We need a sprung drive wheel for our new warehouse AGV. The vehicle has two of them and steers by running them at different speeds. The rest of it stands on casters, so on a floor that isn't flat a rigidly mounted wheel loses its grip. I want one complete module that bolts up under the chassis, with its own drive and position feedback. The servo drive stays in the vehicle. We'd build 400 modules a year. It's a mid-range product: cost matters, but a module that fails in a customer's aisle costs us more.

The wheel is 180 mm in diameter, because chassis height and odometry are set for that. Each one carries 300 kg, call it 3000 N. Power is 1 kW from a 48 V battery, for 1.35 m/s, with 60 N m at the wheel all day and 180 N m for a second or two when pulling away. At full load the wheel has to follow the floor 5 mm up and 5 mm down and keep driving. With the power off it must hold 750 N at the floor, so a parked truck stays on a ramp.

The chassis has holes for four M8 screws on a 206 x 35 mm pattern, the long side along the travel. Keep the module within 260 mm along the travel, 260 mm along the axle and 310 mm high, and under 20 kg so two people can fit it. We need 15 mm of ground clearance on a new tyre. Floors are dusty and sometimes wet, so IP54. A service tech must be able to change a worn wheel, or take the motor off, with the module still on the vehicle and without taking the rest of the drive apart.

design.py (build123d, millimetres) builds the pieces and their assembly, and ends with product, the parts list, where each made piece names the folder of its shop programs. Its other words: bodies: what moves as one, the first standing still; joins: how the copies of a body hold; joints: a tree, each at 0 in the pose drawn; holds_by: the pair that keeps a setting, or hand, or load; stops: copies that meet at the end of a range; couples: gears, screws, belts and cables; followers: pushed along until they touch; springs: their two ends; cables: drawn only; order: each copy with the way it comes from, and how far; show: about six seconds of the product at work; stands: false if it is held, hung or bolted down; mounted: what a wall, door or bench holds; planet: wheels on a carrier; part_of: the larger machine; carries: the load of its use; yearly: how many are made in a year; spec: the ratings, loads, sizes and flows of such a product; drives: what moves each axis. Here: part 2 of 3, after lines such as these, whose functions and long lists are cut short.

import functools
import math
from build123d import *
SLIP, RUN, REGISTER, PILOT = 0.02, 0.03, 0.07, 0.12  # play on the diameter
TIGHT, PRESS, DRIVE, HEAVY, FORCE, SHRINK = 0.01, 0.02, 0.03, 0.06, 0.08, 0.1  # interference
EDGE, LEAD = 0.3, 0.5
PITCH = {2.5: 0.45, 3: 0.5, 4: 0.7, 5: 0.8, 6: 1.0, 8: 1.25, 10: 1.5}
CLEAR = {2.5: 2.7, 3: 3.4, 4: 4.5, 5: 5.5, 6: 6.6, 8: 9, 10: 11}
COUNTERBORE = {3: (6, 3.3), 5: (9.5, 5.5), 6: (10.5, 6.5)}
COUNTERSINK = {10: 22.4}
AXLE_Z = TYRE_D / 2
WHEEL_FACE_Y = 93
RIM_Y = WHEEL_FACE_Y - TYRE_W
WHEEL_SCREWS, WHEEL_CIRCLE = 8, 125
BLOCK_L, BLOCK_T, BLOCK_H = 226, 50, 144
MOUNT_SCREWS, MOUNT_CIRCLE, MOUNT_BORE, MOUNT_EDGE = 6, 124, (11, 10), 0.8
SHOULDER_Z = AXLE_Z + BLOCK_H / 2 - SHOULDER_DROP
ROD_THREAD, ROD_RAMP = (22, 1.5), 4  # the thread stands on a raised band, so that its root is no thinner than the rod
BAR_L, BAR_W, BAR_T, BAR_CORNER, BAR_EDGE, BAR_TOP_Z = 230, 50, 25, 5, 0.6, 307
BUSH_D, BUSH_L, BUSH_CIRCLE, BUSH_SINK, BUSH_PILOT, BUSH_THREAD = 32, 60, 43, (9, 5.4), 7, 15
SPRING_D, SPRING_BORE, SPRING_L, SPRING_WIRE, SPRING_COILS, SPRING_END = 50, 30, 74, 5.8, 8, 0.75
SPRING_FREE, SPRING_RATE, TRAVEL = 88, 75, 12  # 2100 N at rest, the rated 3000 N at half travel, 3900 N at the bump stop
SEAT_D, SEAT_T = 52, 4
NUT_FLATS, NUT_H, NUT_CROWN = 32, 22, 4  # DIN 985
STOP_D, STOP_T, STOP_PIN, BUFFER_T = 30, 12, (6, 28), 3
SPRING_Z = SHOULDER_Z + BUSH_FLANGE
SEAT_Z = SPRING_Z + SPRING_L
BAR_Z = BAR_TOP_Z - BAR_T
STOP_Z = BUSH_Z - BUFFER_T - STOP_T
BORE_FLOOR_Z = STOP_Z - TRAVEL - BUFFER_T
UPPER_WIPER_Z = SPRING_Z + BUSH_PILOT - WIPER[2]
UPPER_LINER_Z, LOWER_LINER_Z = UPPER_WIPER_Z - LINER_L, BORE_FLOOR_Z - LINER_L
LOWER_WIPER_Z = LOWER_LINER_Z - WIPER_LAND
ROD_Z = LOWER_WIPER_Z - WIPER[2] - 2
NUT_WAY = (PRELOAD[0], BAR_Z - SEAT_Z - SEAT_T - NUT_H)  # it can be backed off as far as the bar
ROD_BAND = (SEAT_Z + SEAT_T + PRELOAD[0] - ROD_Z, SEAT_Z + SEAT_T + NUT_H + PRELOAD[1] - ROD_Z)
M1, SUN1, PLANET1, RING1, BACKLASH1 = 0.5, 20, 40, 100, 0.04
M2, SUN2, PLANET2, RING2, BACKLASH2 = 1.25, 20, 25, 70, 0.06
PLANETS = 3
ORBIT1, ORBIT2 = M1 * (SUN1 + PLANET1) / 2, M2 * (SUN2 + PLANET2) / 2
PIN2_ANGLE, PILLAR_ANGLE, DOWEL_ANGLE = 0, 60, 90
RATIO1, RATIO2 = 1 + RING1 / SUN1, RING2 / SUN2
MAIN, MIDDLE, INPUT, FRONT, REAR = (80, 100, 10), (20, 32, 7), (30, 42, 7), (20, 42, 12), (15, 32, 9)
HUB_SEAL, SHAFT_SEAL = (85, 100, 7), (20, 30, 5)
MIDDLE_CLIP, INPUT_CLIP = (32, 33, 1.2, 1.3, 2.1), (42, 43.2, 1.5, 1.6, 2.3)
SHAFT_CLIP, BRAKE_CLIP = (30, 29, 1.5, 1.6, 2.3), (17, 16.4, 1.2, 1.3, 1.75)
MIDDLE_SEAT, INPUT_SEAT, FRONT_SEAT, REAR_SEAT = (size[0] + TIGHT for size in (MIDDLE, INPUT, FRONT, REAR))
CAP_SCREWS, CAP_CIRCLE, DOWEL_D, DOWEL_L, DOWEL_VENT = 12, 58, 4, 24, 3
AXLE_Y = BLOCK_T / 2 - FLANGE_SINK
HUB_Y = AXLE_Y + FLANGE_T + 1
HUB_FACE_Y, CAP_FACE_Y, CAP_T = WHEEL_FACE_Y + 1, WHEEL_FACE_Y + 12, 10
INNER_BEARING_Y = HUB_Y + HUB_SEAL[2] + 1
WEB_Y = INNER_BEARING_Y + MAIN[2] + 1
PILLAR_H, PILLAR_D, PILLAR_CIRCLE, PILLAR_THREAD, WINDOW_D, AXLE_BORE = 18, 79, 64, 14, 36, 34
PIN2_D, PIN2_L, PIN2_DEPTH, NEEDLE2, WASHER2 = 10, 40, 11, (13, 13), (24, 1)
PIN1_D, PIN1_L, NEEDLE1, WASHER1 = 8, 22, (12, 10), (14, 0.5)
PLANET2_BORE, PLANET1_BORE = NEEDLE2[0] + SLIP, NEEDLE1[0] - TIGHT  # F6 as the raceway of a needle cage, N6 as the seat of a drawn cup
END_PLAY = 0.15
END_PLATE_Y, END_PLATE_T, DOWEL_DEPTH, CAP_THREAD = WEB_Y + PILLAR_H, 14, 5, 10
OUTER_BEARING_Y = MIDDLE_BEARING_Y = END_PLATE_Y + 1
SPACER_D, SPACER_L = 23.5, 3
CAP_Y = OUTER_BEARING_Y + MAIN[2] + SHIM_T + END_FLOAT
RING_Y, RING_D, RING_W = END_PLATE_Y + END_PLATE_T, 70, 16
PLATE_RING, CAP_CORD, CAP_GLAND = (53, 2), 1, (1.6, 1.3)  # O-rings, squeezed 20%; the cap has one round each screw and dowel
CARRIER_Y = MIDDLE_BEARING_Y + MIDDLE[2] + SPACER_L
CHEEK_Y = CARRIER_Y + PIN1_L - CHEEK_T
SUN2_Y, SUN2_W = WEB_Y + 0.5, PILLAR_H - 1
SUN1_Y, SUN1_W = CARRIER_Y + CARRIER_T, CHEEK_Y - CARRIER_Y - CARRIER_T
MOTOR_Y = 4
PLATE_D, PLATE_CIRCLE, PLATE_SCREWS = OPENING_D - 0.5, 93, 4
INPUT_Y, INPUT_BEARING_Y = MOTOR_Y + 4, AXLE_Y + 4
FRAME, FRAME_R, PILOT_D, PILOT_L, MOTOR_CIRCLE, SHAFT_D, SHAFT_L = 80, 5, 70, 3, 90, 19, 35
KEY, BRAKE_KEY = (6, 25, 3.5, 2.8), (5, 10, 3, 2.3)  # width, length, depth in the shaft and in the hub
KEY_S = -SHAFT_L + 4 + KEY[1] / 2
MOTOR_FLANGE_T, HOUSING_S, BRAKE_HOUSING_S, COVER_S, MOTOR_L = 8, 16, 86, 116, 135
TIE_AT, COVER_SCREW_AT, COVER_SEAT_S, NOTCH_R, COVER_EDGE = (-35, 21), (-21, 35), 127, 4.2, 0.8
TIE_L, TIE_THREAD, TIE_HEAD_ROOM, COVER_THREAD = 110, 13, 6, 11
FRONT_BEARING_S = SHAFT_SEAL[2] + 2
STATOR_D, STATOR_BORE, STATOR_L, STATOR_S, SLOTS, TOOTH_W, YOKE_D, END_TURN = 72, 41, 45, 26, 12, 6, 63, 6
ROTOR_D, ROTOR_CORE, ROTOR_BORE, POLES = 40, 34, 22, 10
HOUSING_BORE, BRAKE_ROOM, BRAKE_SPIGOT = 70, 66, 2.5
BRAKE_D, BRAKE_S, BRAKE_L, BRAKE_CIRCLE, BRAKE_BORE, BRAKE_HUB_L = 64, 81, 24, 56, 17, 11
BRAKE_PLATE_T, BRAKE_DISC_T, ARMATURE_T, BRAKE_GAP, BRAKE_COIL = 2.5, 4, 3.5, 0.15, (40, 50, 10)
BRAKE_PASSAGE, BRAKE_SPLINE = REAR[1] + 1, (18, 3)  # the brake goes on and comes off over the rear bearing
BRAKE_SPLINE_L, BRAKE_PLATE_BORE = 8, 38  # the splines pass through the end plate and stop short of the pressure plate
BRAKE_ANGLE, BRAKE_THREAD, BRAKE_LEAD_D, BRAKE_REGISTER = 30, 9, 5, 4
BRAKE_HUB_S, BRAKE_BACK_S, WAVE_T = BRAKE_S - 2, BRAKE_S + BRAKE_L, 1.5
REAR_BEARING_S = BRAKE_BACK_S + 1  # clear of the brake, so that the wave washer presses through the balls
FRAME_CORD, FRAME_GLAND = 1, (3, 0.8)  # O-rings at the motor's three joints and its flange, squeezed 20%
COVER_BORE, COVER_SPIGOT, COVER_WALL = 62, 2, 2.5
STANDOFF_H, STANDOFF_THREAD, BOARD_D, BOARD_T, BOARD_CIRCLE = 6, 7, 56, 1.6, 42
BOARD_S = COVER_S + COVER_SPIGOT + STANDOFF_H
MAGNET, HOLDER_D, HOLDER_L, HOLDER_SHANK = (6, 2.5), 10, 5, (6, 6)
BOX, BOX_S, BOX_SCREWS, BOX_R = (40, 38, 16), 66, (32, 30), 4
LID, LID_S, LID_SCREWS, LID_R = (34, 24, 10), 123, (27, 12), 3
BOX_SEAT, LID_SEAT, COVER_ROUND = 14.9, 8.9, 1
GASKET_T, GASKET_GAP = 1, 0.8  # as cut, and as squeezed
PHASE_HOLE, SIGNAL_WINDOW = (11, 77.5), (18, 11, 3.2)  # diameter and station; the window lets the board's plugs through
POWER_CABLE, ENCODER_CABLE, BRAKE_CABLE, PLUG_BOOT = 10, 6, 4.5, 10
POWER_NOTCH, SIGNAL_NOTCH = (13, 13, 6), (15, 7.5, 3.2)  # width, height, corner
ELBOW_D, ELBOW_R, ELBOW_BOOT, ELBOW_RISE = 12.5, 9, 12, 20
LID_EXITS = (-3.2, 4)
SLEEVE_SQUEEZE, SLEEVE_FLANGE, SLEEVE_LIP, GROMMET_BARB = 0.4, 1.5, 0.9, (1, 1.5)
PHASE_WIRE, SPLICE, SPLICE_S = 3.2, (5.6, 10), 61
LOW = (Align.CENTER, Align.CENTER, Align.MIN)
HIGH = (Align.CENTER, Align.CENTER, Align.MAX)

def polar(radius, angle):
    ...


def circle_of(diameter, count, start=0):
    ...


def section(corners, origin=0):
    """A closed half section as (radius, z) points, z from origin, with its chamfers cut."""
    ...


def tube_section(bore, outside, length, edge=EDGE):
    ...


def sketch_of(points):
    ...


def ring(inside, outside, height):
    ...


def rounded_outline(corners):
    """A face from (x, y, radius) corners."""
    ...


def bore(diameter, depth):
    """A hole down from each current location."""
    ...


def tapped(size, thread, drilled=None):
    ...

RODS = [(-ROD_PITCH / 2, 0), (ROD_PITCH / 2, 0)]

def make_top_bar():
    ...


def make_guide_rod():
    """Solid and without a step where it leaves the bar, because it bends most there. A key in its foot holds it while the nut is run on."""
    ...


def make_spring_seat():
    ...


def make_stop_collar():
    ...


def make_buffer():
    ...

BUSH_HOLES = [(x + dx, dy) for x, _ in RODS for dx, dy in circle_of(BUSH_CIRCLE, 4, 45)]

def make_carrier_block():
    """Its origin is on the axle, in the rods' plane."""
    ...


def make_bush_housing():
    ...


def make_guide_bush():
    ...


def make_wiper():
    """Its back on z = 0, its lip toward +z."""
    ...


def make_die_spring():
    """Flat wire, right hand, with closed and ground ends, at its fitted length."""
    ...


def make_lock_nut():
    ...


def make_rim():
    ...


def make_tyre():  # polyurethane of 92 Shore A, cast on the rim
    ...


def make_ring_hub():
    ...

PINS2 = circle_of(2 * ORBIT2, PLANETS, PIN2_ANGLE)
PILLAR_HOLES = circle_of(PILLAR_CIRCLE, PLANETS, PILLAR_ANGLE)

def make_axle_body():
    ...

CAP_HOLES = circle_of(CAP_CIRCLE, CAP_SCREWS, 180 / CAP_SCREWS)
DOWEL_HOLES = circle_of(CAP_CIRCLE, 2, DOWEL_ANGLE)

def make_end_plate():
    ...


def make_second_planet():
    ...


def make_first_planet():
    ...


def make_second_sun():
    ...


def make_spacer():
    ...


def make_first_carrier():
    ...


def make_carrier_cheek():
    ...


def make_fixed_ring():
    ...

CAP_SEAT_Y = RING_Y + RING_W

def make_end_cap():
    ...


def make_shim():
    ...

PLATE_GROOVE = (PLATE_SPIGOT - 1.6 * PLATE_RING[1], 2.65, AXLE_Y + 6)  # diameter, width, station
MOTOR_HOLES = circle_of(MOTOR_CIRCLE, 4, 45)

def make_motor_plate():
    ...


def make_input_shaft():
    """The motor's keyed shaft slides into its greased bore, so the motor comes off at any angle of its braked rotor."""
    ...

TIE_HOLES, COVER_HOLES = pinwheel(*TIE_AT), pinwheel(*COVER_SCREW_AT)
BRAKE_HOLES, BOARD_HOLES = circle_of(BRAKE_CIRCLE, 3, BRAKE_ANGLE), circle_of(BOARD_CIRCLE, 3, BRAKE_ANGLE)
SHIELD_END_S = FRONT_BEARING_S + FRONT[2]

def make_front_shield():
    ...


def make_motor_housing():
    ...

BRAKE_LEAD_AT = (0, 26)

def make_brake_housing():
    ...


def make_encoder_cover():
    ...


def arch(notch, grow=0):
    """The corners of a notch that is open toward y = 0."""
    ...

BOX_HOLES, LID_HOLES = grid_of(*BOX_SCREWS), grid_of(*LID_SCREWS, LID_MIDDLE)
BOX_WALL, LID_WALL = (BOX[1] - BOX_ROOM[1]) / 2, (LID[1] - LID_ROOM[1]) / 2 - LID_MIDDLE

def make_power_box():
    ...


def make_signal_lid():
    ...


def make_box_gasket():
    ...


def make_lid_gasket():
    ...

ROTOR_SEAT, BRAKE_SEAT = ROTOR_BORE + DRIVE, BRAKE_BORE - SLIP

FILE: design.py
SHAFT_SECTION = section([
    (0, -SHAFT_L), (SHAFT_D - SLIP, -SHAFT_L, 1), (SHAFT_D - SLIP, -0.5), (FRONT_SEAT, 0), (FRONT_SEAT, SHIELD_END_S), (FRONT[0] + 5, SHIELD_END_S, EDGE),
    (FRONT[0] + 5, STATOR_S, EDGE), (ROTOR_SEAT, STATOR_S), (ROTOR_SEAT, STATOR_S + STATOR_L + 1, EDGE), (BRAKE_BORE + 3.5, STATOR_S + STATOR_L + 1),
    (BRAKE_BORE + 3.5, BRAKE_HUB_S, EDGE), (BRAKE_SEAT, BRAKE_HUB_S), (BRAKE_SEAT, REAR_BEARING_S, EDGE),
    (REAR_SEAT, REAR_BEARING_S), (REAR_SEAT, COVER_S, LEAD), (HOLDER_SHANK[0], COVER_S, EDGE),
    (HOLDER_SHANK[0], COVER_S - HOLDER_SHANK[1] - 1), (0, COVER_S - HOLDER_SHANK[1] - 1)])
BRAKE_KEY_S = BRAKE_HUB_S + BRAKE_HUB_L / 2
KEYSEATS = [(KEY, SHAFT_D, KEY_S), (BRAKE_KEY, BRAKE_BORE, BRAKE_KEY_S)]


def key_place(key, shaft, station):
    """The middle of a keyseat's floor, on the shaft's -x side."""
    return Location((key[2] - shaft / 2, 0, station), (0, -90, 0))


def make_key(key):
    with BuildPart() as bar:
        with BuildSketch():
            SlotOverall(key[1], key[0])
        extrude(amount=key[0])
    return bar.part


def make_rotor_shaft():
    with BuildPart() as shaft:
        revolve(sketch_of(SHAFT_SECTION), Axis.Z)
        for key, diameter, station in KEYSEATS:
            with Locations(key_place(key, diameter, station)):
                add(make_key(key), mode=Mode.SUBTRACT)
        with Locations((0, 0, BRAKE_HUB_S + BRAKE_HUB_L)):
            add(ring(BRAKE_CLIP[1], ROTOR_BORE, BRAKE_CLIP[3]), mode=Mode.SUBTRACT)
    return shaft.part


HOLDER_SECTION = section([
    (0, -HOLDER_SHANK[1]), (HOLDER_SHANK[0] + PRESS, -HOLDER_SHANK[1], LEAD), (HOLDER_SHANK[0] + PRESS, 0), (HOLDER_D, 0),
    (HOLDER_D, HOLDER_L, EDGE), (MAGNET[0] + 0.1, HOLDER_L), (MAGNET[0] + 0.1, HOLDER_L - MAGNET[1]), (0, HOLDER_L - MAGNET[1])])


def make_magnet_holder():
    with BuildPart() as holder:
        revolve(sketch_of(HOLDER_SECTION), Axis.Z)
    return holder.part


BOARD_FLAT, BRAKE_SOCKET_X = 22, 12


def make_encoder_board():
    with BuildPart() as board:
        with BuildSketch():
            Circle(BOARD_D / 2)
            with Locations((0, BOARD_FLAT)):
                Rectangle(BOARD_D, BOARD_D, align=(Align.CENTER, Align.MIN), mode=Mode.SUBTRACT)
            with Locations(*BOARD_HOLES):
                Circle(CLEAR[2.5] / 2, mode=Mode.SUBTRACT)
        extrude(amount=BOARD_T)
    return board.part


def make_stator_core():
    with BuildPart() as core:
        with BuildSketch():
            Circle(STATOR_BORE / 2 + 1.5)
            with PolarLocations(STATOR_BORE / 2, SLOTS, 180 / SLOTS):
                Rectangle(6, 2, mode=Mode.SUBTRACT)
        extrude(amount=STATOR_L)
        add(ring(YOKE_D, STATOR_D, STATOR_L))
        with BuildSketch():
            with PolarLocations((STATOR_BORE + YOKE_D) / 4, SLOTS):
                Rectangle((YOKE_D - STATOR_BORE) / 2 + 1, TOOTH_W)
            Circle(STATOR_BORE / 2, mode=Mode.SUBTRACT)
        extrude(amount=STATOR_L)
        Cylinder(STATOR_BORE / 2, STATOR_L, align=LOW, mode=Mode.SUBTRACT)
    return core.part


def make_stator_winding():
    with BuildPart() as coil:
        with BuildSketch(Plane.YZ.offset(STATOR_BORE / 2 + 2.5)):
            with Locations((0, STATOR_L / 2)):
                RectangleRounded(TOOTH_W + 5.6, STATOR_L + 2 * END_TURN - 2, 5)
                Rectangle(TOOTH_W, STATOR_L, mode=Mode.SUBTRACT)
        extrude(amount=(YOKE_D - STATOR_BORE) / 2 - 3.5)
    with BuildPart() as winding:
        with PolarLocations(0, SLOTS):
            add(coil.part)
        with Locations((0, 0, STATOR_L + END_TURN - 3)):
            add(ring(YOKE_D - 7, YOKE_D + 1, 3))
    return winding.part


def make_rotor():
    with BuildPart() as rotor:
        add(ring(ROTOR_BORE, ROTOR_D, STATOR_L))
        with BuildSketch():
            with PolarLocations(ROTOR_CORE / 2, POLES):
                Rectangle(ROTOR_D - ROTOR_CORE, 1.5, align=(Align.MIN, Align.CENTER))
        extrude(amount=STATOR_L, mode=Mode.SUBTRACT)
    return rotor.part


# The brake is drawn released; its pieces start at the brake's front face.
ARMATURE_AT = BRAKE_PLATE_T + BRAKE_DISC_T + BRAKE_GAP
MAGNET_AT = ARMATURE_AT + ARMATURE_T
BRAKE_SPRINGS = circle_of(BRAKE_CIRCLE, 6)


def make_brake_magnet():
    with BuildPart() as magnet:
        with Locations((0, 0, MAGNET_AT)):
            add(ring(BRAKE_PASSAGE, BRAKE_D, BRAKE_L - MAGNET_AT))
            add(ring(*BRAKE_COIL), mode=Mode.SUBTRACT)
            with Locations(*BRAKE_SPRINGS):
                Cylinder(2.25, BRAKE_COIL[2], align=LOW, mode=Mode.SUBTRACT)
        with Locations((0, 0, BRAKE_L)):
            with Locations(*BRAKE_HOLES):
                tapped(3, BRAKE_THREAD)
            with Locations((0, BRAKE_LEAD_AT[1] - 1)):
                bore(BRAKE_LEAD_D, BRAKE_L - MAGNET_AT - BRAKE_COIL[2] + 3)
    return magnet.part


def make_brake_end_plate():
    with BuildPart() as plate:
        add(ring(BRAKE_PLATE_BORE, BRAKE_D, BRAKE_PLATE_T))
        with Locations(*BRAKE_HOLES):
            Cylinder(2.5, MAGNET_AT, align=LOW)
    return plate.part


def make_brake_armature():
    """It covers both poles of the magnet, and so closes the coil's magnetic circuit."""
    with BuildPart() as armature:
        add(ring(BRAKE_PASSAGE, BRAKE_D, ARMATURE_T))
        with Locations((0, 0, ARMATURE_T)), Locations(*BRAKE_HOLES):
            bore(5.1, ARMATURE_T)
    return armature.part


def brake_spline():
    with BuildSketch() as spline:
        Circle(BRAKE_PASSAGE / 2)
        with PolarLocations(BRAKE_PASSAGE / 2, BRAKE_SPLINE[0]):
            Rectangle(BRAKE_SPLINE[1], BRAKE_SPLINE[1])
    return spline.sketch


def make_brake_disc():
    with BuildPart() as disc:
        Cylinder(BRAKE_CIRCLE / 2 - 3, BRAKE_DISC_T, align=LOW)
        extrude(brake_spline(), BRAKE_DISC_T, dir=(0, 0, 1), mode=Mode.SUBTRACT)
    return disc.part


def make_brake_hub():
    with BuildPart() as hub:
        extrude(brake_spline(), BRAKE_HUB_L, dir=(0, 0, 1))
        revolve(sketch_of(section([(BRAKE_BORE, 0), (BRAKE_D, 0), (BRAKE_D, BRAKE_SPLINE_L - 1), (BRAKE_PASSAGE + BRAKE_SPLINE[1] + 0.5, BRAKE_SPLINE_L - 1),
                                   (BRAKE_PASSAGE - 1, BRAKE_SPLINE_L), (BRAKE_PASSAGE - 1, BRAKE_HUB_L, EDGE), (BRAKE_BORE, BRAKE_HUB_L)])),
                Axis.Z, mode=Mode.INTERSECT)  # the splines' lead-in, and a plain collar that turns inside the pressure plate
        Box(BRAKE_BORE / 2 + BRAKE_KEY[3], BRAKE_KEY[0], BRAKE_HUB_L, align=(Align.MAX, Align.CENTER, Align.MIN), mode=Mode.SUBTRACT)
    return hub.part


# ---------------------------------------------------------------- standard parts

CAP_HEADS = {3: (5.5, 2.5), 5: (8.5, 4), 6: (10, 5)}
PAN_HEADS = {2.5: (5, 2.1), 3: (5.6, 2.4), 4: (8, 3.1)}


def hexagon_socket(flats, top, depth):
    with BuildSketch(Plane.XY.offset(top - depth)) as socket:
        RegularPolygon(flats / 2, 6, major_radius=False)
    return socket.sketch


def make_cap_screw(size, length):
    head, key = CAP_HEADS[size]
    with BuildPart() as screw:
        revolve(sketch_of(section([(0, -length), (size, -length, 0.1 * size), (size, 0), (head, 0), (head, size, 0.09 * size), (0, size)])), Axis.Z)
        extrude(hexagon_socket(key, size, 0.55 * size), size, mode=Mode.SUBTRACT)
    return screw.part


def make_countersunk_screw(size, length):
    with BuildPart() as screw:
        revolve(sketch_of(section([(0, -length), (size, -length, 0.1 * size), (size, (size - COUNTERSINK[size]) / 2), (COUNTERSINK[size], 0), (0, 0)])), Axis.Z)
        extrude(hexagon_socket(size / 2 + 1, 0, 0.44 * size), size, mode=Mode.SUBTRACT)
    return screw.part


def make_pan_screw(size, length):
    head, high = PAN_HEADS[size]
    with BuildPart() as screw:
        revolve(sketch_of(section([(0, -length), (size, -length, 0.12 * size), (size, 0), (head, 0), (head, high), (0, high)])), Axis.Z)
        fillet(screw.edges().group_by(Axis.Z)[-1], high / 2)
        with Locations((0, 0, high)), PolarLocations(0, 2, angular_range=180):
            Box(0.5 * head, 0.12 * head, 0.6 * high, align=HIGH, mode=Mode.SUBTRACT)
    return screw.part


def make_pin(diameter, length):
    with BuildPart() as pin:
        Cylinder(diameter / 2, length, align=LOW)
        chamfer(pin.edges().filter_by(GeomType.CIRCLE), min(0.1 * diameter, 0.6))
    return pin.part


def make_spring_pin(diameter, length):
    """Slotted, as it sits in its hole."""
    with BuildPart() as pin:
        revolve(sketch_of(tube_section(0.6 * diameter, diameter + HEAVY, length)), Axis.Z)
        Box(diameter, 0.1 * diameter, length, align=(Align.MIN, Align.CENTER, Align.MIN), mode=Mode.SUBTRACT)
    return pin.part


def ball_track(size, play=0):
    inside, outside, wide = size
    return Pos(0, 0, wide / 2) * Torus((inside + outside) / 4, 0.14 * (outside - inside) + play, mode=Mode.PRIVATE)


def make_inner_ring(size):
    with BuildPart() as inner:
        add(ring(size[0], size[0] + 0.32 * (size[1] - size[0]), size[2]))
        add(ball_track(size, RUN), mode=Mode.SUBTRACT)
    return inner.part


def make_outer_ring(size):
    """With its balls, which run in the inner ring's groove, and its cage and seals, which lie a little below the faces."""
    inside, outside, wide = size
    seal, land = inside + 0.34 * (outside - inside), inside + 0.7 * (outside - inside)
    with BuildPart() as outer:
        revolve(sketch_of(section([(seal, 0.3), (land, 0.3), (land, 0), (outside, 0), (outside, wide), (land, wide), (land, wide - 0.3), (seal, wide - 0.3)])), Axis.Z)
        add(ball_track(size))
    return outer.part


def make_lip_seal(size):
    """Closed face on z = 0, lip toward +z."""
    shaft, outside, wide = size
    with BuildPart() as seal:
        revolve(sketch_of(section([(shaft + 1, 0), (outside, 0), (outside, wide, EDGE), (outside - 3, wide), (outside - 3, 1.5), (shaft + 4, 1.5),
                                   (shaft + 4, wide - 1), (shaft + 1.5, wide - 1), (shaft, wide - 2), (shaft, wide - 2.8), (shaft + 1, 1.5)])), Axis.Z)
    return seal.part


def make_o_ring(inside, cord):
    with BuildPart() as o_ring:
        Torus((inside + cord) / 2, cord / 2)
    return o_ring.part


def make_circlip(clip):
    seat, groove, thick, _, depth = clip
    other = groove + math.copysign(2 * depth, seat - groove)
    with BuildPart() as circlip:
        add(ring(min(groove, other), max(groove, other), thick))
        Box(seat, 4, thick, align=(Align.MIN, Align.CENTER, Align.MIN), mode=Mode.SUBTRACT)
    return circlip.part


def make_standoff():
    with BuildPart() as standoff:
        with BuildSketch():
            RegularPolygon(2.5, 6, major_radius=False)
            Circle(1.25, mode=Mode.SUBTRACT)
        extrude(amount=STANDOFF_H)
        Cylinder(2, 1, align=LOW)
        Cylinder(1.25, 5, align=HIGH)
    return standoff.part


def make_grommet(bore_d, hole, length, collar):
    """Its neck is squeezed in the wall from z = -length to 0, and a barb holds it from inside."""
    wider, barb = GROMMET_BARB
    with BuildPart() as grommet:
        revolve(sketch_of(section([(bore_d, -length - barb), (hole - 0.6, -length - barb), (hole + wider, -length), (hole + SLEEVE_SQUEEZE, -length),
                                   (hole + SLEEVE_SQUEEZE, 0), (hole - 0.6, collar), (bore_d, collar)])), Axis.Z)
    return grommet.part


def sleeve_foot(notch, wall):
    """A neck that the cover's notch squeezes onto the gasket, with a flange on each side of the wall, whose outer face is y = 0."""
    with BuildPart() as foot:
        for start, length, grow in ((-wall - SLEEVE_FLANGE, SLEEVE_FLANGE, SLEEVE_LIP), (-wall, wall, SLEEVE_SQUEEZE / 2), (0, SLEEVE_FLANGE, SLEEVE_LIP)):
            extrude(Plane.XZ.offset(-start) * rounded_outline(arch(notch, grow)), length, dir=(0, 1, 0))
    return foot.part


ELBOW_AT = Location((0, SLEEVE_FLANGE, POWER_NOTCH[1] / 2), (0, -ELBOW_RISE, 0))
ELBOW_END = ELBOW_AT * Location((ELBOW_R, ELBOW_R, 0), (0, 90, 0))


def make_power_sleeve():
    """Moulded onto the cable's jacket. The cores turn inside its rigid elbow, and the cable leaves it straight, along the block."""
    with BuildPart() as elbow:
        with BuildSketch(Plane.XZ):
            Circle(ELBOW_D / 2)
        revolve(axis=Axis((ELBOW_R, 0, 0), (0, 0, -1)), revolution_arc=90)
    with BuildPart() as sleeve:
        add(sleeve_foot(POWER_NOTCH, BOX_WALL))
        with Locations(ELBOW_AT):
            add(elbow.part)
        with Locations(ELBOW_END):
            Cone(ELBOW_D / 2, POWER_CABLE / 2 + 0.5, ELBOW_BOOT, align=LOW)
            Cylinder(POWER_CABLE / 2, ELBOW_BOOT, align=LOW, mode=Mode.SUBTRACT)
        with Locations(Location((0, 0, POWER_NOTCH[1] / 2), (-90, 0, 0))):
            bore(POWER_CABLE - 1, BOX_WALL + SLEEVE_FLANGE)
    return sleeve.part


def make_signal_sleeve():
    """Moulded onto the jackets of the encoder's and the brake's cable."""
    with BuildPart() as sleeve:
        add(sleeve_foot(SIGNAL_NOTCH, LID_WALL))
        for x, cable in zip(LID_EXITS, (ENCODER_CABLE, BRAKE_CABLE)):
            with Locations(Location((x, SLEEVE_FLANGE, SIGNAL_NOTCH[1] / 2), (-90, 0, 0))):
                bore(cable, LID_WALL + 2 * SLEEVE_FLANGE)
    return sleeve.part


def make_plug(width, height, length, pins, cable):
    """A keyed plug that lies on z = 0, with its cable toward -x."""
    with BuildPart() as plug:
        with BuildSketch(Plane.YZ):
            with Locations((0, height / 2)):
                RectangleRounded(width, height, 1.5)
        extrude(amount=length)
        with Locations((0.7 * length, 0, height)):
            Box(0.5 * length, 0.3 * width, 2, align=LOW)
        with Locations(Location((length, 0, height / 2), (0, 90, 0))), GridLocations(height / 2.5, width / (pins[0] + 0.6), pins[1], pins[0]):
            bore(0.6 * min(height / 2.5, width / (pins[0] + 0.6)), 8)
        with Locations(Location((0, 0, height / 2), (0, -90, 0))):
            Cone(height / 2 - 0.5, cable / 2 + 0.6, PLUG_BOOT, align=LOW)
    return plug.part


# ---------------------------------------------------------------- places

def on_axle(station, at=(0, 0), turn=0):
    """z toward the wheel, x along the travel."""
    return Location((0, station, AXLE_Z), (-90, 0, 0)) * Location((*at, 0), (0, 0, turn))


def in_motor(station, at=(0, 0)):
    """z toward the motor's rear, y up."""
    return Location((0, MOTOR_Y - station, AXLE_Z), (90, 0, 0)) * Pos(*at, 0)


def on_motor(station, at=(0, 0), height=0):
    return Pos(at[0], MOTOR_Y - station + at[1], AXLE_Z + FRAME / 2 + height)


def planet_turn(angle, planet, ring_teeth):
    """A planet at that angle has a tooth in a gap of its ring, which has a gap on +x."""
    return angle - angle * ring_teeth / planet


def sun_turn(angle, sun, planet, ring_teeth):
    return angle - (180 - planet * (angle + 180 - planet_turn(angle, planet, ring_teeth))) / sun


FLIP = Rot(180, 0, 0)
CARRIER_TURN = sun_turn(PIN2_ANGLE, SUN2, PLANET2, RING2) % (360 / SUN2) + 360 / SUN2
ANGLES1, ANGLES2 = ([first + 360 * k / PLANETS for k in range(PLANETS)] for first in (CARRIER_TURN, PIN2_ANGLE))
INPUT_TURN = math.remainder(sun_turn(CARRIER_TURN, SUN1, PLANET1, RING1), 360 / SUN1)
PLANETS1 = [polar(ORBIT1, a) for a in ANGLES1]
ROTOR_TURN = Rot(0, 0, -INPUT_TURN)
PLUGS = {"Power plug": ((24, 16, 28, (3, 1), POWER_CABLE), (38, -48)),
         "Encoder plug": ((20, 12, 24, (5, 2), ENCODER_CABLE), (26, -74)),
         "Brake plug": ((11, 9, 18, (2, 1), BRAKE_CABLE), (24, -92))}
POWER_SLEEVE_AT, SIGNAL_SLEEVE_AT = on_motor(BOX_S, (0, BOX[1] / 2), GASKET_GAP), on_motor(LID_S, (0, LID[1] / 2), GASKET_GAP)
# Each phase: its colour, where it rises through the grommet (x, y), and where it lies in its splice and enters the sleeve (x, height)
PHASES = [("red", (-2.2, 1.5), (-3.3, 5.2), (-1.8, 6.2)), ("blue", (2.2, 1.5), (3.3, 5.2), (1.8, 6.2)), ("yellow", (0, -1.8), (0, 11), (0, 9.4))]


def on_floor(name):
    return Location((*PLUGS[name][1], 0), (0, 0, 180))


if __name__ == "__main__":
    rod, seat, nut, spring, bush, stop, buffer = make_guide_rod(), make_spring_seat(), make_lock_nut(), make_die_spring(), make_bush_housing(), make_stop_collar(), make_buffer()
    planet1, planet2, standoff = make_first_planet(), make_second_planet(), make_standoff()
    washer1, washer2 = ring(PIN1_D + 0.1, *WASHER1), ring(PIN2_D + 0.1, *WASHER2)
    needles1, needles2 = ring(PIN1_D + SLIP, *NEEDLE1), ring(PIN2_D + SLIP, PLANET2_BORE, NEEDLE2[1])
    cap_screw, pan_screw, pin = functools.cache(make_cap_screw), functools.cache(make_pan_screw), functools.cache(make_pin)
    assembly = Compound(children=[
        Pos(0, 0, BAR_Z) * make_top_bar(),  # Top bar-1
        *[Pos(*at, BAR_TOP_Z) * make_countersunk_screw(10, 16) for at in RODS],  # Bar screw
        *[Pos(*at, ROD_Z) * rod for at in RODS],  # Guide rod
        *[Location((*at, SEAT_Z + SEAT_T), (0, 0, 10)) * nut for at in RODS],  # Preload nut
        *[Pos(*at, SEAT_Z) * seat for at in RODS],  # Spring seat
        *[Location((*at, SPRING_Z), (0, 0, 180)) * spring for at in RODS],  # Die spring
        *[Pos(*at, STOP_Z) * stop for at in RODS],  # Stop collar
        *[Location((x, STOP_PIN[1] / 2, STOP_Z + STOP_T / 2), (90, 0, 0)) * make_spring_pin(*STOP_PIN) for x, _ in RODS],  # Stop pin
        *[Pos(*at, z) * buffer for z in (STOP_Z + STOP_T, BORE_FLOOR_Z) for at in RODS],  # Buffer ring
        Pos(0, 0, AXLE_Z) * make_carrier_block(),  # Carrier block-1
        *[Pos(*at, SHOULDER_Z) * bush for at in RODS],  # Bush housing
        *[Pos(*at, z) * make_guide_bush() for z in (UPPER_LINER_Z, LOWER_LINER_Z) for at in RODS],  # Guide bush
        *[Pos(*at) * place * make_wiper() for place in (Pos(0, 0, UPPER_WIPER_Z), Pos(0, 0, LOWER_WIPER_Z) * FLIP) for at in RODS],  # Wiper
        *[Pos(*at, SPRING_Z - BUSH_SINK[1]) * cap_screw(5, 16) for at in BUSH_HOLES],  # Bush screw
        *[on_axle(MOUNT_BORE[1] - BLOCK_T / 2, at) * FLIP * cap_screw(6, 45) for at in circle_of(MOUNT_CIRCLE, MOUNT_SCREWS)],  # Reducer screw
        on_axle(AXLE_Y) * make_axle_body(),  # Axle body-1
        on_axle(END_PLATE_Y) * make_end_plate(),  # Axle end plate-1
        *[on_axle(RING_Y - COUNTERBORE[6][1], at) * cap_screw(6, 20) for at in PILLAR_HOLES],  # Pillar screw
        on_axle(HUB_Y) * make_ring_hub(),  # Ring hub-1
        *[on_axle(y) * make_inner_ring(MAIN) for y in (INNER_BEARING_Y, OUTER_BEARING_Y)],  # Main bearing inner
        *[on_axle(y) * make_outer_ring(MAIN) for y in (INNER_BEARING_Y, OUTER_BEARING_Y)],  # Main bearing outer
        *[place * make_lip_seal(HUB_SEAL) for place in (on_axle(HUB_Y), on_axle(HUB_FACE_Y) * FLIP)],  # Hub seal
        on_axle(OUTER_BEARING_Y + MAIN[2]) * make_shim(),  # Shim-1
        *[on_axle(WEB_Y - PIN2_DEPTH, at) * pin(PIN2_D, PIN2_L) for at in PINS2],  # Second planet pin
        *[on_axle(y, at) * washer2 for y in (WEB_Y, END_PLATE_Y - WASHER2[1]) for at in PINS2],  # Second thrust washer
        *[on_axle(WEB_Y + (PILLAR_H - NEEDLE2[1]) / 2, at) * needles2 for at in PINS2],  # Second needle cage
        *[on_axle(WEB_Y + WASHER2[1] + END_PLAY, at, planet_turn(a, PLANET2, RING2)) * planet2 for at, a in zip(PINS2, ANGLES2)],  # Second planet
        on_axle(SUN2_Y, turn=CARRIER_TURN) * make_second_sun(),  # Second sun-1
        on_axle(MIDDLE_BEARING_Y) * make_inner_ring(MIDDLE),  # Middle bearing inner-1
        on_axle(MIDDLE_BEARING_Y) * make_outer_ring(MIDDLE),  # Middle bearing outer-1
        on_axle(MIDDLE_BEARING_Y + MIDDLE[2]) * make_circlip(MIDDLE_CLIP),  # Middle circlip-1
        on_axle(CARRIER_Y - SPACER_L) * make_spacer(),  # Spacer-1
        on_axle(CARRIER_Y, turn=CARRIER_TURN) * make_first_carrier(),  # First carrier-1
        on_axle(CHEEK_Y, turn=CARRIER_TURN) * make_carrier_cheek(),  # Carrier cheek-1
        *[on_axle(CARRIER_Y, at) * pin(PIN1_D, PIN1_L) for at in PLANETS1],  # First planet pin
        *[on_axle(y, at) * washer1 for y in (SUN1_Y, CHEEK_Y - WASHER1[1]) for at in PLANETS1],  # First thrust washer
        *[on_axle(SUN1_Y + (SUN1_W - NEEDLE1[1]) / 2, at) * needles1 for at in PLANETS1],  # First needle bearing
        *[on_axle(SUN1_Y + WASHER1[1] + END_PLAY, at, planet_turn(a, PLANET1, RING1)) * planet1 for at, a in zip(PLANETS1, ANGLES1)],  # First planet
        on_axle(RING_Y) * make_fixed_ring(),  # Fixed ring-1
        *[on_axle(RING_Y - DOWEL_DEPTH, at) * pin(DOWEL_D, DOWEL_L) for at in DOWEL_HOLES],  # Ring dowel
        *[on_axle(CAP_SEAT_Y + CAP_GLAND[1] / 2, at) * make_o_ring(3, CAP_CORD) for at in CAP_HOLES],  # Screw O-ring
        *[on_axle(CAP_SEAT_Y + CAP_GLAND[1] / 2, at) * make_o_ring(DOWEL_D, CAP_CORD) for at in DOWEL_HOLES],  # Dowel O-ring
        on_axle(CAP_Y) * make_end_cap(),  # End cap-1
        *[on_axle(CAP_FACE_Y - COUNTERBORE[3][1], at) * cap_screw(3, 25) for at in CAP_HOLES],  # Cap screw
        on_axle(RIM_Y) * make_rim(),  # Rim-1
        on_axle(RIM_Y) * make_tyre(),  # Tyre-1
        *[on_axle(WHEEL_FACE_Y - COUNTERBORE[6][1], at) * cap_screw(6, 30) for at in circle_of(WHEEL_CIRCLE, WHEEL_SCREWS)],  # Wheel screw
        on_axle(MOTOR_Y) * make_motor_plate(),  # Motor plate-1
        on_axle(PLATE_GROOVE[2] + PLATE_GROOVE[1] / 2) * make_o_ring(*PLATE_RING),  # Plate O-ring-1

        *[on_axle(MOTOR_Y + COUNTERBORE[5][1], at) * FLIP * cap_screw(5, 20) for at in circle_of(PLATE_CIRCLE, PLATE_SCREWS)],  # Plate screw
        on_axle(INPUT_BEARING_Y) * make_inner_ring(INPUT),  # Input bearing inner-1
        on_axle(INPUT_BEARING_Y) * make_outer_ring(INPUT),  # Input bearing outer-1
        on_axle(INPUT_BEARING_Y + INPUT[2]) * make_circlip(INPUT_CLIP),  # Input circlip-1
        on_axle(INPUT_BEARING_Y + INPUT[2]) * make_circlip(SHAFT_CLIP),  # Shaft circlip-1
        on_axle(INPUT_Y, turn=INPUT_TURN) * make_input_shaft(),  # Input shaft-1
        in_motor(0) * make_front_shield(),  # Front shield-1
        in_motor(-FRAME_GLAND[1] / 2) * make_o_ring(PILOT_D, FRAME_CORD),  # Flange O-ring-1
        *[in_motor(MOTOR_FLANGE_T, at) * cap_screw(6, 20) for at in MOTOR_HOLES],  # Motor screw
        in_motor(0) * make_lip_seal(SHAFT_SEAL),  # Shaft seal-1
        in_motor(FRONT_BEARING_S) * make_inner_ring(FRONT),  # Front bearing inner-1
        in_motor(FRONT_BEARING_S) * make_outer_ring(FRONT),  # Front bearing outer-1
        in_motor(0) * ROTOR_TURN * make_rotor_shaft(),  # Rotor shaft-1
        in_motor(0) * ROTOR_TURN * key_place(*KEYSEATS[0]) * make_key(KEY),  # Shaft key-1
        in_motor(0) * ROTOR_TURN * key_place(*KEYSEATS[1]) * make_key(BRAKE_KEY),  # Brake key-1
        in_motor(STATOR_S) * make_rotor(),  # Rotor-1
        in_motor(HOUSING_S) * make_motor_housing(),  # Motor housing-1
        in_motor(HOUSING_S + FRAME_GLAND[1] / 2) * make_o_ring(STATOR_D, FRAME_CORD),  # Shield O-ring-1
        in_motor(BRAKE_HOUSING_S - FRAME_GLAND[1] / 2) * make_o_ring(HOUSING_BORE, FRAME_CORD),  # Housing O-ring-1
        in_motor(COVER_S + FRAME_GLAND[1] / 2) * make_o_ring(COVER_BORE, FRAME_CORD),  # Cover O-ring-1
        in_motor(STATOR_S) * make_stator_core(),  # Stator core-1
        in_motor(STATOR_S) * make_stator_winding(),  # Stator winding-1
        in_motor(BRAKE_HOUSING_S) * make_brake_housing(),  # Brake housing-1
        *[in_motor(COVER_S, at) * pan_screw(4, TIE_L) for at in TIE_HOLES],  # Tie screw
        in_motor(BRAKE_S) * make_brake_magnet(),  # Brake magnet-1
        in_motor(BRAKE_S + MAGNET_AT + 0.5) * ring(*BRAKE_COIL[:2], BRAKE_COIL[2] - 0.5),  # Brake coil-1
        *[in_motor(BRAKE_S + MAGNET_AT, at) * ring(2.8, 4.2, BRAKE_COIL[2]) for at in BRAKE_SPRINGS],  # Brake spring
        in_motor(BRAKE_S + ARMATURE_AT) * make_brake_armature(),  # Brake pressure plate-1
        in_motor(BRAKE_S) * make_brake_end_plate(),  # Brake end plate-1
        in_motor(BRAKE_S + BRAKE_PLATE_T + BRAKE_GAP / 2) * ROTOR_TURN * make_brake_disc(),  # Brake disc-1
        in_motor(BRAKE_HUB_S) * ROTOR_TURN * make_brake_hub(),  # Brake hub-1
        in_motor(BRAKE_HUB_S + BRAKE_HUB_L) * make_circlip(BRAKE_CLIP),  # Brake circlip-1
        *[in_motor(COVER_S + COVER_SPIGOT, at) * cap_screw(3, 20) for at in BRAKE_HOLES],  # Brake screw
        in_motor(REAR_BEARING_S) * make_inner_ring(REAR),  # Rear bearing inner-1
        in_motor(REAR_BEARING_S) * make_outer_ring(REAR),  # Rear bearing outer-1
        in_motor(REAR_BEARING_S + REAR[2]) * ring(REAR[1] - 5, REAR[1] - 0.5, WAVE_T),  # Wave washer-1
        in_motor(COVER_S) * make_magnet_holder(),  # Magnet holder-1
        in_motor(COVER_S + HOLDER_L - MAGNET[1]) * Cylinder(MAGNET[0] / 2, MAGNET[1], align=LOW),  # Encoder magnet-1
        *[in_motor(BOARD_S - STANDOFF_H, at) * standoff for at in BOARD_HOLES],  # Standoff
        in_motor(BOARD_S) * make_encoder_board(),  # Encoder board-1
        *[in_motor(BOARD_S + BOARD_T, at) * pan_screw(2.5, 6) for at in BOARD_HOLES],  # Board screw
        in_motor(COVER_S) * make_encoder_cover(),  # Encoder cover-1
        *[in_motor(COVER_SEAT_S, at) * pan_screw(3, 20) for at in COVER_HOLES],  # Cover screw
        on_motor(PHASE_HOLE[1], height=-1) * make_grommet(PHASE_HOLE[0] - 2, PHASE_HOLE[0], 4, 1),  # Phase grommet-1
        on_motor(BOX_S) * make_box_gasket(),  # Box gasket-1
        POWER_SLEEVE_AT * make_power_sleeve(),  # Power sleeve-1
        *[on_motor(SPLICE_S, (x, SPLICE[1] / 2), z) * Rot(90, 0, 0) * ring(PHASE_WIRE, *SPLICE) for _, _, (x, z), _ in PHASES],  # Phase splice
        on_motor(BOX_S, height=GASKET_GAP) * make_power_box(),  # Power box-1
        *[on_motor(BOX_S, at, GASKET_GAP + BOX_SEAT) * pan_screw(3, 20) for at in BOX_HOLES],  # Box screw
        on_motor(LID_S) * make_lid_gasket(),  # Lid gasket-1
        SIGNAL_SLEEVE_AT * make_signal_sleeve(),  # Signal sleeve-1
        on_motor(LID_S, height=GASKET_GAP) * make_signal_lid(),  # Signal lid-1
        *[on_motor(LID_S, at, GASKET_GAP + LID_SEAT) * pan_screw(3, 16) for at in LID_HOLES],  # Lid screw
        on_floor("Power plug") * make_plug(*PLUGS["Power plug"][0]),  # Power plug-1
        on_floor("Encoder plug") * make_plug(*PLUGS["Encoder plug"][0]),  # Encoder plug-1
        on_floor("Brake plug") * make_plug(*PLUGS["Brake plug"][0]),  # Brake plug-1
    ])


def copies(name, count, first=1):
    return [f"{name}-{k}" for k in range(first, first + count)]


def made(name, material, finish, **more):
    return {name: {"folder": name.lower().replace(" ", "_"), "material": material, "finish": finish, **more}}


def bought(name, what, finish=None, **more):
    return {name: {"bought": what, **({"finish": finish} if finish else {}), **more}}


def bearing(name, what, grams=None):
    weights = [{"grams": round(grams * share), "material": "bearing steel 100Cr6"} if grams else {} for share in (0.4, 0.6)]
    return {**bought(f"{name} inner", what, "steel", **weights[0]), **bought(f"{name} outer", what, "steel", **weights[1])}


def thread(male, diameter, pitch, start, end, at=(0, 0)):
    return {"male": male, "d": diameter, "pitch": pitch, "from": [*at, start], "to": [*at, end]}


def put(names, way=None, travel=60, **more):
    return {"put": [names] if isinstance(names, str) else names, **({"from": way, "travel": travel} if way else {}), **more}


def group(name, *steps):
    return {"group": name, "steps": list(steps)}


def axle_hinge(name, on, moves, station, at=(0, 0)):
    return {"name": name, "type": "hinge", "on": on, "moves": moves, "at": list(on_axle(station, at).position), "axis": OUT}


UP, DOWN, OUT, IN = [0, 0, 1], [0, 0, -1], [0, 1, 0], [0, -1, 0]
ALUMINIUM, ALLOY, CASE, PLAIN = "aluminium 6061-T6", "alloy steel 42CrMo4", "case-hardening steel 16MnCr5", "steel C45"
BLACK, SILVER, MOTOR_BLACK = "blackened steel", "aluminium", "#1c1c1e paint"
STATOR = "frameless servo motor 72 x 45, 48 V 1000 W 25 A, 3.2 N m at 3000 rpm, 9.6 N m peak"
BRAKE = "spring-applied holding brake 64 x 24, 24 V 11 W, 4 N m"
KEY_WAY = list((in_motor(0) * ROTOR_TURN * Pos(-1, 0, 0)).position - in_motor(0).position)
CAP_RINGS = copies("Screw O-ring", CAP_SCREWS) + copies("Dowel O-ring", 2)
BRAKE_FIXED = ["Brake magnet-1", "Brake coil-1", *copies("Brake spring", 6), "Brake pressure plate-1", "Brake end plate-1"]


def lead(diameter, colour, *points):
    """A cable through (x, y, z, direction) points; those near the floor stand still."""
    return {"d": diameter, "finish": f"{colour} rubber", "through": [["frame" if p[2] < 45 else "carrier", list(p[:3]), list(p[3])] for p in points]}


def to_plug(name, x):
    """Down beside the motor and along the floor into its plug."""
    (_, height, *_), (at_x, y) = PLUGS[name]
    return (x, y, 75, DOWN), (x, y, height / 2 + x - at_x - PLUG_BOOT, DOWN), (at_x + PLUG_BOOT, y, height / 2, (-1, 0, 0))


TOP_Z = AXLE_Z + FRAME / 2
POWER_END, POWER_MOUTH = ((POWER_SLEEVE_AT * ELBOW_END * Pos(0, 0, along)).position for along in (0.5, ELBOW_BOOT))
POWER_WAY = tuple((POWER_MOUTH - POWER_END).normalized())
LID_Y, LID_Z = SIGNAL_SLEEVE_AT.position.Y, TOP_Z + GASKET_GAP + SIGNAL_NOTCH[1] / 2
JACKET_Y = LID_Y - LID_WALL + 2
PHASE_Y, SPLICE_Y, SOCKET_Y = MOTOR_Y - PHASE_HOLE[1], MOTOR_Y - SPLICE_S, MOTOR_Y - BOARD_S - BOARD_T - 2

product = {
    "name": "AGV drive wheel with suspension",
    "yearly": 400,
    "part_of": "automated guided vehicle",
    "stands": False,
    "mounted": ["Top bar-1"],
    "pieces": {
        **made("Top bar", "aluminium 7075-T6", SILVER),
        **made("Guide rod", ALLOY, BLACK, threads=[thread(True, *ROD_THREAD, *ROD_BAND)]),  # hard chrome on its sliding shank
        **made("Bush housing", ALUMINIUM, SILVER),
        **made("Spring seat", PLAIN, BLACK),
        **made("Stop collar", PLAIN, "steel"),
        **made("Buffer ring", "rubber NBR", "black rubber"),
        **made("Carrier block", ALUMINIUM, SILVER),
        **made("Rim", "structural steel S355", "zinc steel"),
        **made("Tyre", "rubber", "#e6c40e rubber"),
        **made("Ring hub", ALLOY, "nickel"),
        **made("Axle body", ALLOY, BLACK),
        **made("Axle end plate", ALLOY, "steel"),
        **made("Second planet", CASE, "steel"),
        **made("Second sun", CASE, "steel"),
        **made("Spacer", PLAIN, "steel"),
        **made("First carrier", ALLOY, "steel"),
        **made("Carrier cheek", ALLOY, "steel"),
        **made("First planet", CASE, "steel"),
        **made("Fixed ring", ALLOY, "steel"),
        **made("End cap", PLAIN, BLACK),
        **made("Shim", "steel DC01", "steel"),
        **made("Motor plate", ALUMINIUM, MOTOR_BLACK),
        **made("Input shaft", CASE, "steel"),
        **made("Front shield", ALUMINIUM, MOTOR_BLACK),
        **made("Motor housing", "aluminium 6063-T6", MOTOR_BLACK),
        **made("Brake housing", ALUMINIUM, MOTOR_BLACK),
        **made("Encoder cover", ALUMINIUM, MOTOR_BLACK),
        **made("Power box", ALUMINIUM, MOTOR_BLACK),
        **made("Signal lid", ALUMINIUM, MOTOR_BLACK),
        **made("Rotor shaft", ALLOY, "steel"),
        **made("Magnet holder", "brass C360", "brass"),
        **made("Encoder board", "FR4", "green plastic"),
        **made("Box gasket", "rubber NBR", "black rubber"),
        **made("Lid gasket", "rubber NBR", "black rubber"),
        **bought("Die spring", f"die spring {SPRING_D} x {SPRING_BORE} x {SPRING_FREE}, free length {SPRING_FREE}, {SPRING_RATE} N/mm", "#a01c22 paint", material="spring steel", grams=480),
        **bought("Preload nut", "self-locking nut DIN 985 M22x1.5", BLACK, material="steel", threads=[thread(False, *ROD_THREAD, 0, NUT_H)]),
        **bought("Guide bush", "wrapped bronze bush with PTFE lining, ISO 3547 20 x 23 x 15", "bronze", material="phosphor bronze", grams=12),
        **bought("Wiper", "metal-cased rod wiper 20 x 26 x 4", "black rubber", material="rubber NBR", grams=2),
        **bought("Stop pin", "slotted spring pin ISO 8752 6 x 28", BLACK, material="spring steel"),
        **bearing("Main bearing", "ball bearing 6816-2RS C3 80 x 100 x 10", 150),
        **bearing("Middle bearing", "BEARING 6804"),
        **bearing("Input bearing", "ball bearing 6806-2RS 30 x 42 x 7", 26),
        **bearing("Front bearing", "BEARING 6004"),
        **bearing("Rear bearing", "BEARING 6002"),
        **bought("Hub seal", "rotary shaft seal 85 x 100 x 7", "black rubber", material="rubber NBR", grams=30),
        **bought("Shaft seal", "rotary shaft seal 20 x 30 x 5", "black rubber", material="rubber NBR", grams=3),
        **bought("Screw O-ring", "ORING 3x1", material="rubber NBR"),
        **bought("Dowel O-ring", "ORING 4x1", material="rubber NBR"),
        **bought("Plate O-ring", "ORING 53x2", material="rubber NBR"),
        **bought("Flange O-ring", "ORING 70x1", material="rubber NBR"),
        **bought("Shield O-ring", "ORING 72x1", material="rubber NBR"),
        **bought("Housing O-ring", "ORING 70x1", material="rubber NBR"),
        **bought("Cover O-ring", "ORING 62x1", material="rubber NBR"),
        **bought("Middle circlip", "snap ring for bores SB 32", BLACK, material="spring steel", flexible=True),
        **bought("Input circlip", "snap ring for bores SB 42", BLACK, material="spring steel", flexible=True),
        **bought("Shaft circlip", "snap ring for shafts SW 30", BLACK, material="spring steel", flexible=True),
        **bought("Brake circlip", "snap ring for shafts SW 17", BLACK, material="spring steel", flexible=True),
        **bought("Second planet pin", "hardened and ground pin 10 h5 x 40, 60 HRC", "steel", material="bearing steel 100Cr6"),
        **bought("First planet pin", "hardened and ground pin 8 h5 x 22, 60 HRC", "steel", material="bearing steel 100Cr6"),
        **bought("Ring dowel", "ISO2338 4x24", BLACK),
        **bought("Second needle cage", "needle roller cage K10x13x13", "steel", material="bearing steel 100Cr6", grams=3),
        **bought("First needle bearing", "drawn cup needle bearing HK0810 8 x 12 x 10", "steel", material="bearing steel 100Cr6", grams=3),
        **bought("Second thrust washer", "hardened thrust washer AS1024", "steel", material="spring steel"),
        **bought("First thrust washer", "hardened shim washer DIN 988 8 x 14 x 0.5", "steel", material="spring steel"),
        **bought("Shaft key", "parallel key DIN 6885 A 6 x 6 x 25", "steel", material=PLAIN),
        **bought("Brake key", "parallel key DIN 6885 A 5 x 5 x 10", "steel", material=PLAIN),
        **bought("Wave washer", "wave washer for a 32 bearing, 27 x 31.5, free height 3", "steel", material="spring steel", grams=1),
        **bought("Stator core", STATOR, "dark grey steel", material="electrical steel M270-35A", grams=620),
        **bought("Stator winding", STATOR, "copper", material="copper", grams=290),
        **bought("Rotor", STATOR, "nickel", material="steel", grams=290),
        **bought("Brake magnet", BRAKE, "zinc steel", material="steel", grams=182,
                 threads=[thread(False, 3, PITCH[3], BRAKE_L, BRAKE_L - BRAKE_THREAD, at) for at in BRAKE_HOLES]),
        **bought("Brake coil", BRAKE, "copper", material="copper", grams=50),
        **bought("Brake spring", BRAKE, "steel", material="spring steel", grams=0.4),
        **bought("Brake pressure plate", BRAKE, "zinc steel", material="steel", grams=56),
        **bought("Brake end plate", BRAKE, "zinc steel", material="steel", grams=44),
        **bought("Brake disc", BRAKE, "#4a382c plastic", material="phenolic laminate", grams=8),
        **bought("Brake hub", BRAKE, BLACK, material="steel", grams=59),
        **bought("Encoder magnet", "encoder magnet 6 x 2.5, NdFeB N35SH, diametrically magnetised", "nickel", material="steel", grams=0.5),
        **bought("Standoff", "hexagon standoff M2.5 x 6, male and female", "brass", material="brass C360",
                 threads=[thread(True, 2.5, PITCH[2.5], 0, -5), thread(False, 2.5, PITCH[2.5], STANDOFF_H, 1)]),
        **bought("Power sleeve", "moulded-on elbow strain relief of the 10 mm power cable", "black rubber", material="TPU"),
        **bought("Signal sleeve", "moulded-on twin strain relief of the 6 and 4.5 mm cables", "black rubber", material="TPU"),
        **bought("Phase splice", "parallel crimp splice DIN 46341 for 2 x 4 mm2, in shrink sleeve", "black plastic", material="copper", grams=1),
        **bought("Phase grommet", "cable grommet 9 x 11", "black rubber", material="rubber NBR"),
        **bought("Power plug", "keyed power plug, 3 poles, 50 A steady, 100 A briefly", "black plastic", material="PA6", grams=22),
        **bought("Encoder plug", "keyed signal plug, 10 poles, shielded", "black plastic", material="PA6", grams=12),
        **bought("Brake plug", "keyed plug, 2 poles, 24 V 5 A", "black plastic", material="PA6", grams=4),
        **bought("Bar screw", "ISO10642 M10x16", BLACK),
        **bought("Bush screw", "ISO4762 M5x16", BLACK),
        **bought("Reducer screw", "ISO4762 M6x45", BLACK),
        **bought("Pillar screw", "ISO4762 M6x20", BLACK),
        **bought("Cap screw", "ISO4762 M3x25", BLACK),
        **bought("Wheel screw", "ISO4762 M6x30", BLACK),
        **bought("Plate screw", "ISO4762 M5x20", BLACK),
        **bought("Motor screw", "ISO4762 M6x20", BLACK),
        **bought("Tie screw", "motor tie screw DIN 7985 M4 x 110", "zinc steel", material="steel", threads=[thread(True, 4, PITCH[4], 25 - TIE_L, -TIE_L)]),
        **bought("Brake screw", "ISO4762 M3x20", "zinc steel"),
        **bought("Board screw", "ISO7045 M2.5x6", "zinc steel"),
        **bought("Cover screw", "ISO7045 M3x20", "zinc steel"),
        **bought("Box screw", "ISO7045 M3x20", "zinc steel"),
        **bought("Lid screw", "ISO7045 M3x16", "zinc steel"),
    },
    "bodies": {
        "frame": ["Top bar-1"],  # with the rods and their stops
        "carrier": [
            "Carrier block-1", *copies("Bush housing", 2), *copies("Guide bush", 4), *copies("Wiper", 4), *copies("Bush screw", 8), *copies("Buffer ring", 2, 3),
            *copies("Reducer screw", MOUNT_SCREWS),
            "Axle body-1", "Axle end plate-1", *copies("Pillar screw", PLANETS), *copies("Main bearing inner", 2), "Shim-1",
            *copies("Second planet pin", PLANETS), *copies("Second thrust washer", 2 * PLANETS), "Middle bearing outer-1", "Middle circlip-1",
            "Fixed ring-1", *copies("Ring dowel", 2), *CAP_RINGS, "End cap-1", *copies("Cap screw", CAP_SCREWS),
            "Motor plate-1", "Plate O-ring-1", *copies("Plate screw", PLATE_SCREWS), "Input bearing outer-1", "Input circlip-1",
            "Front shield-1", *copies("Motor screw", 4), "Shaft seal-1", "Front bearing outer-1", "Motor housing-1", "Stator core-1", "Stator winding-1",
            "Brake housing-1", *copies("Tie screw", 4), *BRAKE_FIXED, *copies("Brake screw", 3), "Rear bearing outer-1", "Wave washer-1",
            *copies("Standoff", 3), "Encoder board-1", *copies("Board screw", 3), "Encoder cover-1", *copies("Cover screw", 4),
            "Flange O-ring-1", "Shield O-ring-1", "Housing O-ring-1", "Cover O-ring-1", "Phase grommet-1", *copies("Phase splice", 3),
            "Box gasket-1", "Power sleeve-1", "Power box-1", *copies("Box screw", 4), "Lid gasket-1", "Signal sleeve-1", "Signal lid-1", *copies("Lid screw", 4)],
        "wheel": ["Ring hub-1", *copies("Main bearing outer", 2), *copies("Hub seal", 2), "Rim-1", "Tyre-1", *copies("Wheel screw", WHEEL_SCREWS)],
        "first carrier": ["First carrier-1", "Second sun-1", "Middle bearing inner-1", "Spacer-1", "Carrier cheek-1",
                          *copies("First planet pin", PLANETS), *copies("First thrust washer", 2 * PLANETS)],
        "rotor": ["Rotor shaft-1", "Rotor-1", "Shaft key-1", "Brake key-1", "Brake hub-1", "Brake circlip-1", "Brake disc-1", "Front bearing inner-1", "Rear bearing inner-1",
                  "Magnet holder-1", "Encoder magnet-1", "Input shaft-1", "Input bearing inner-1", "Shaft circlip-1"],
        **{f"preload nut {k}": [f"Preload nut-{k}"] for k in (1, 2)},
        **{f"spring seat {k}": [f"Spring seat-{k}"] for k in (1, 2)},
        **{f"second planet {k}": [f"Second planet-{k}", f"Second needle cage-{k}"] for k in (1, 2, 3)},
        **{f"first planet {k}": [f"First planet-{k}", f"First needle bearing-{k}"] for k in (1, 2, 3)},
    },
    "joins": [
        ["Tyre-1", "Rim-1", "overmould"],
        *[[f"Guide rod-{k}", "Top bar-1", "press"] for k in (1, 2)],
        *[[f"Stop pin-{k}", f"{name}-{k}", "press"] for k in (1, 2) for name in ("Guide rod", "Stop collar")],
        *[[f"Buffer ring-{k}", "Carrier block-1", "glue"] for k in (3, 4)],
        *[[f"{name}-{k}", f"Bush housing-{k}", "press"] for k in (1, 2) for name in ("Guide bush", "Wiper")],
        *[[f"{name}-{k}", "Carrier block-1", "press"] for k in (3, 4) for name in ("Guide bush", "Wiper")],
        *[[f"First needle bearing-{k}", f"First planet-{k}", "press"] for k in (1, 2, 3)],
        *[[name, "Ring hub-1", "press"] for name in copies("Main bearing outer", 2) + copies("Hub seal", 2)],
        *[[name, "Axle body-1", "press"] for name in copies("Second planet pin", PLANETS)],
        *[[name, plate, "press"] for name in copies("First planet pin", PLANETS) for plate in ("First carrier-1", "Carrier cheek-1")],
        ["Middle bearing outer-1", "Axle end plate-1", "press"],
        ["Middle bearing inner-1", "Second sun-1", "press"],
        ["First carrier-1", "Second sun-1", "press"],
        ["Input bearing outer-1", "Motor plate-1", "press"],
        ["Input bearing inner-1", "Input shaft-1", "press"],
        ["Shaft seal-1", "Front shield-1", "press"],
        ["Stator core-1", "Motor housing-1", "press"],  # shrunk in with the housing hot
        *[[name, "Rotor shaft-1", "press"] for name in ("Rotor-1", "Front bearing inner-1", "Rear bearing inner-1", "Magnet holder-1")],
        ["Encoder magnet-1", "Magnet holder-1", "glue"],
        ["Phase grommet-1", "Motor housing-1", "snap"],
    ],
    "joints": [
        {"name": "suspension", "type": "slide", "on": "frame", "moves": "carrier", "at": [*RODS[0], SHOULDER_Z], "axis": UP, "range": [0, TRAVEL]},
        *[{"name": f"preload {k}", "type": "screw", "on": "frame", "moves": f"preload nut {k}", "at": [*at, SEAT_Z], "axis": UP, "pitch": ROD_THREAD[1],
           "range": [360 * way / ROD_THREAD[1] for way in NUT_WAY], "holds_by": [f"Preload nut-{k}", f"Guide rod-{k}"]} for k, at in enumerate(RODS, 1)],
        *[{"name": f"seat {k}", "type": "slide", "on": "frame", "moves": f"spring seat {k}", "at": [*at, SEAT_Z], "axis": UP,
           "range": list(NUT_WAY)} for k, at in enumerate(RODS, 1)],
        axle_hinge("wheel", "carrier", "wheel", WEB_Y),
        axle_hinge("first carrier", "carrier", "first carrier", MIDDLE_BEARING_Y),
        axle_hinge("rotor", "carrier", "rotor", MOTOR_Y),
        *[axle_hinge(f"second planet {k}", "carrier", f"second planet {k}", WEB_Y + PILLAR_H / 2, at) for k, at in enumerate(PINS2, 1)],
        *[axle_hinge(f"first planet {k}", "first carrier", f"first planet {k}", SUN1_Y + SUN1_W / 2, at) for k, at in enumerate(PLANETS1, 1)],
    ],
    "stops": [{"joint": "suspension", "at": 0, "between": ["Bush housing-1", "Buffer ring-1"]},
              {"joint": "suspension", "at": TRAVEL, "between": ["Buffer ring-3", "Stop collar-1"]}],
    "couples": [
        *[{"follows": f"second planet {k}", "drive": "wheel", "ratio": RING2 / PLANET2, "between": [f"Second planet-{k}", "Ring hub-1"]} for k in (1, 2, 3)],
        {"follows": "first carrier", "drive": "second planet 1", "ratio": -PLANET2 / SUN2, "between": ["Second sun-1", "Second planet-1"]},
        *[{"follows": f"first planet {k}", "drive": "first carrier", "ratio": -RING1 / PLANET1, "between": [f"First planet-{k}", "Fixed ring-1"], "planet": True} for k in (1, 2, 3)],
        {"follows": "rotor", "drive": "first planet 1", "ratio": -RATIO1 * PLANET1 / RING1, "between": ["Input shaft-1", "First planet-1"], "planet": True},
    ],
    "followers": [{"joint": f"seat {k}", "between": [f"Spring seat-{k}", f"Preload nut-{k}"], "toward": 1} for k in (1, 2)],
    "springs": [{"copy": f"Die spring-{k}", "from": [f"spring seat {k}", [*at, SEAT_Z]], "to": ["carrier", [*at, SPRING_Z]]} for k, at in enumerate(RODS, 1)],
    "carries": [{"on": ["Tyre-1"], "newtons": 3000, "way": UP}],
    "drives": [{"joint": "wheel", "by": ["Stator core-1", "Rotor-1"], "rated": 60, "peak": 180, "speed": round(3000 * 6 / (RATIO1 * RATIO2)), "brake": True}],
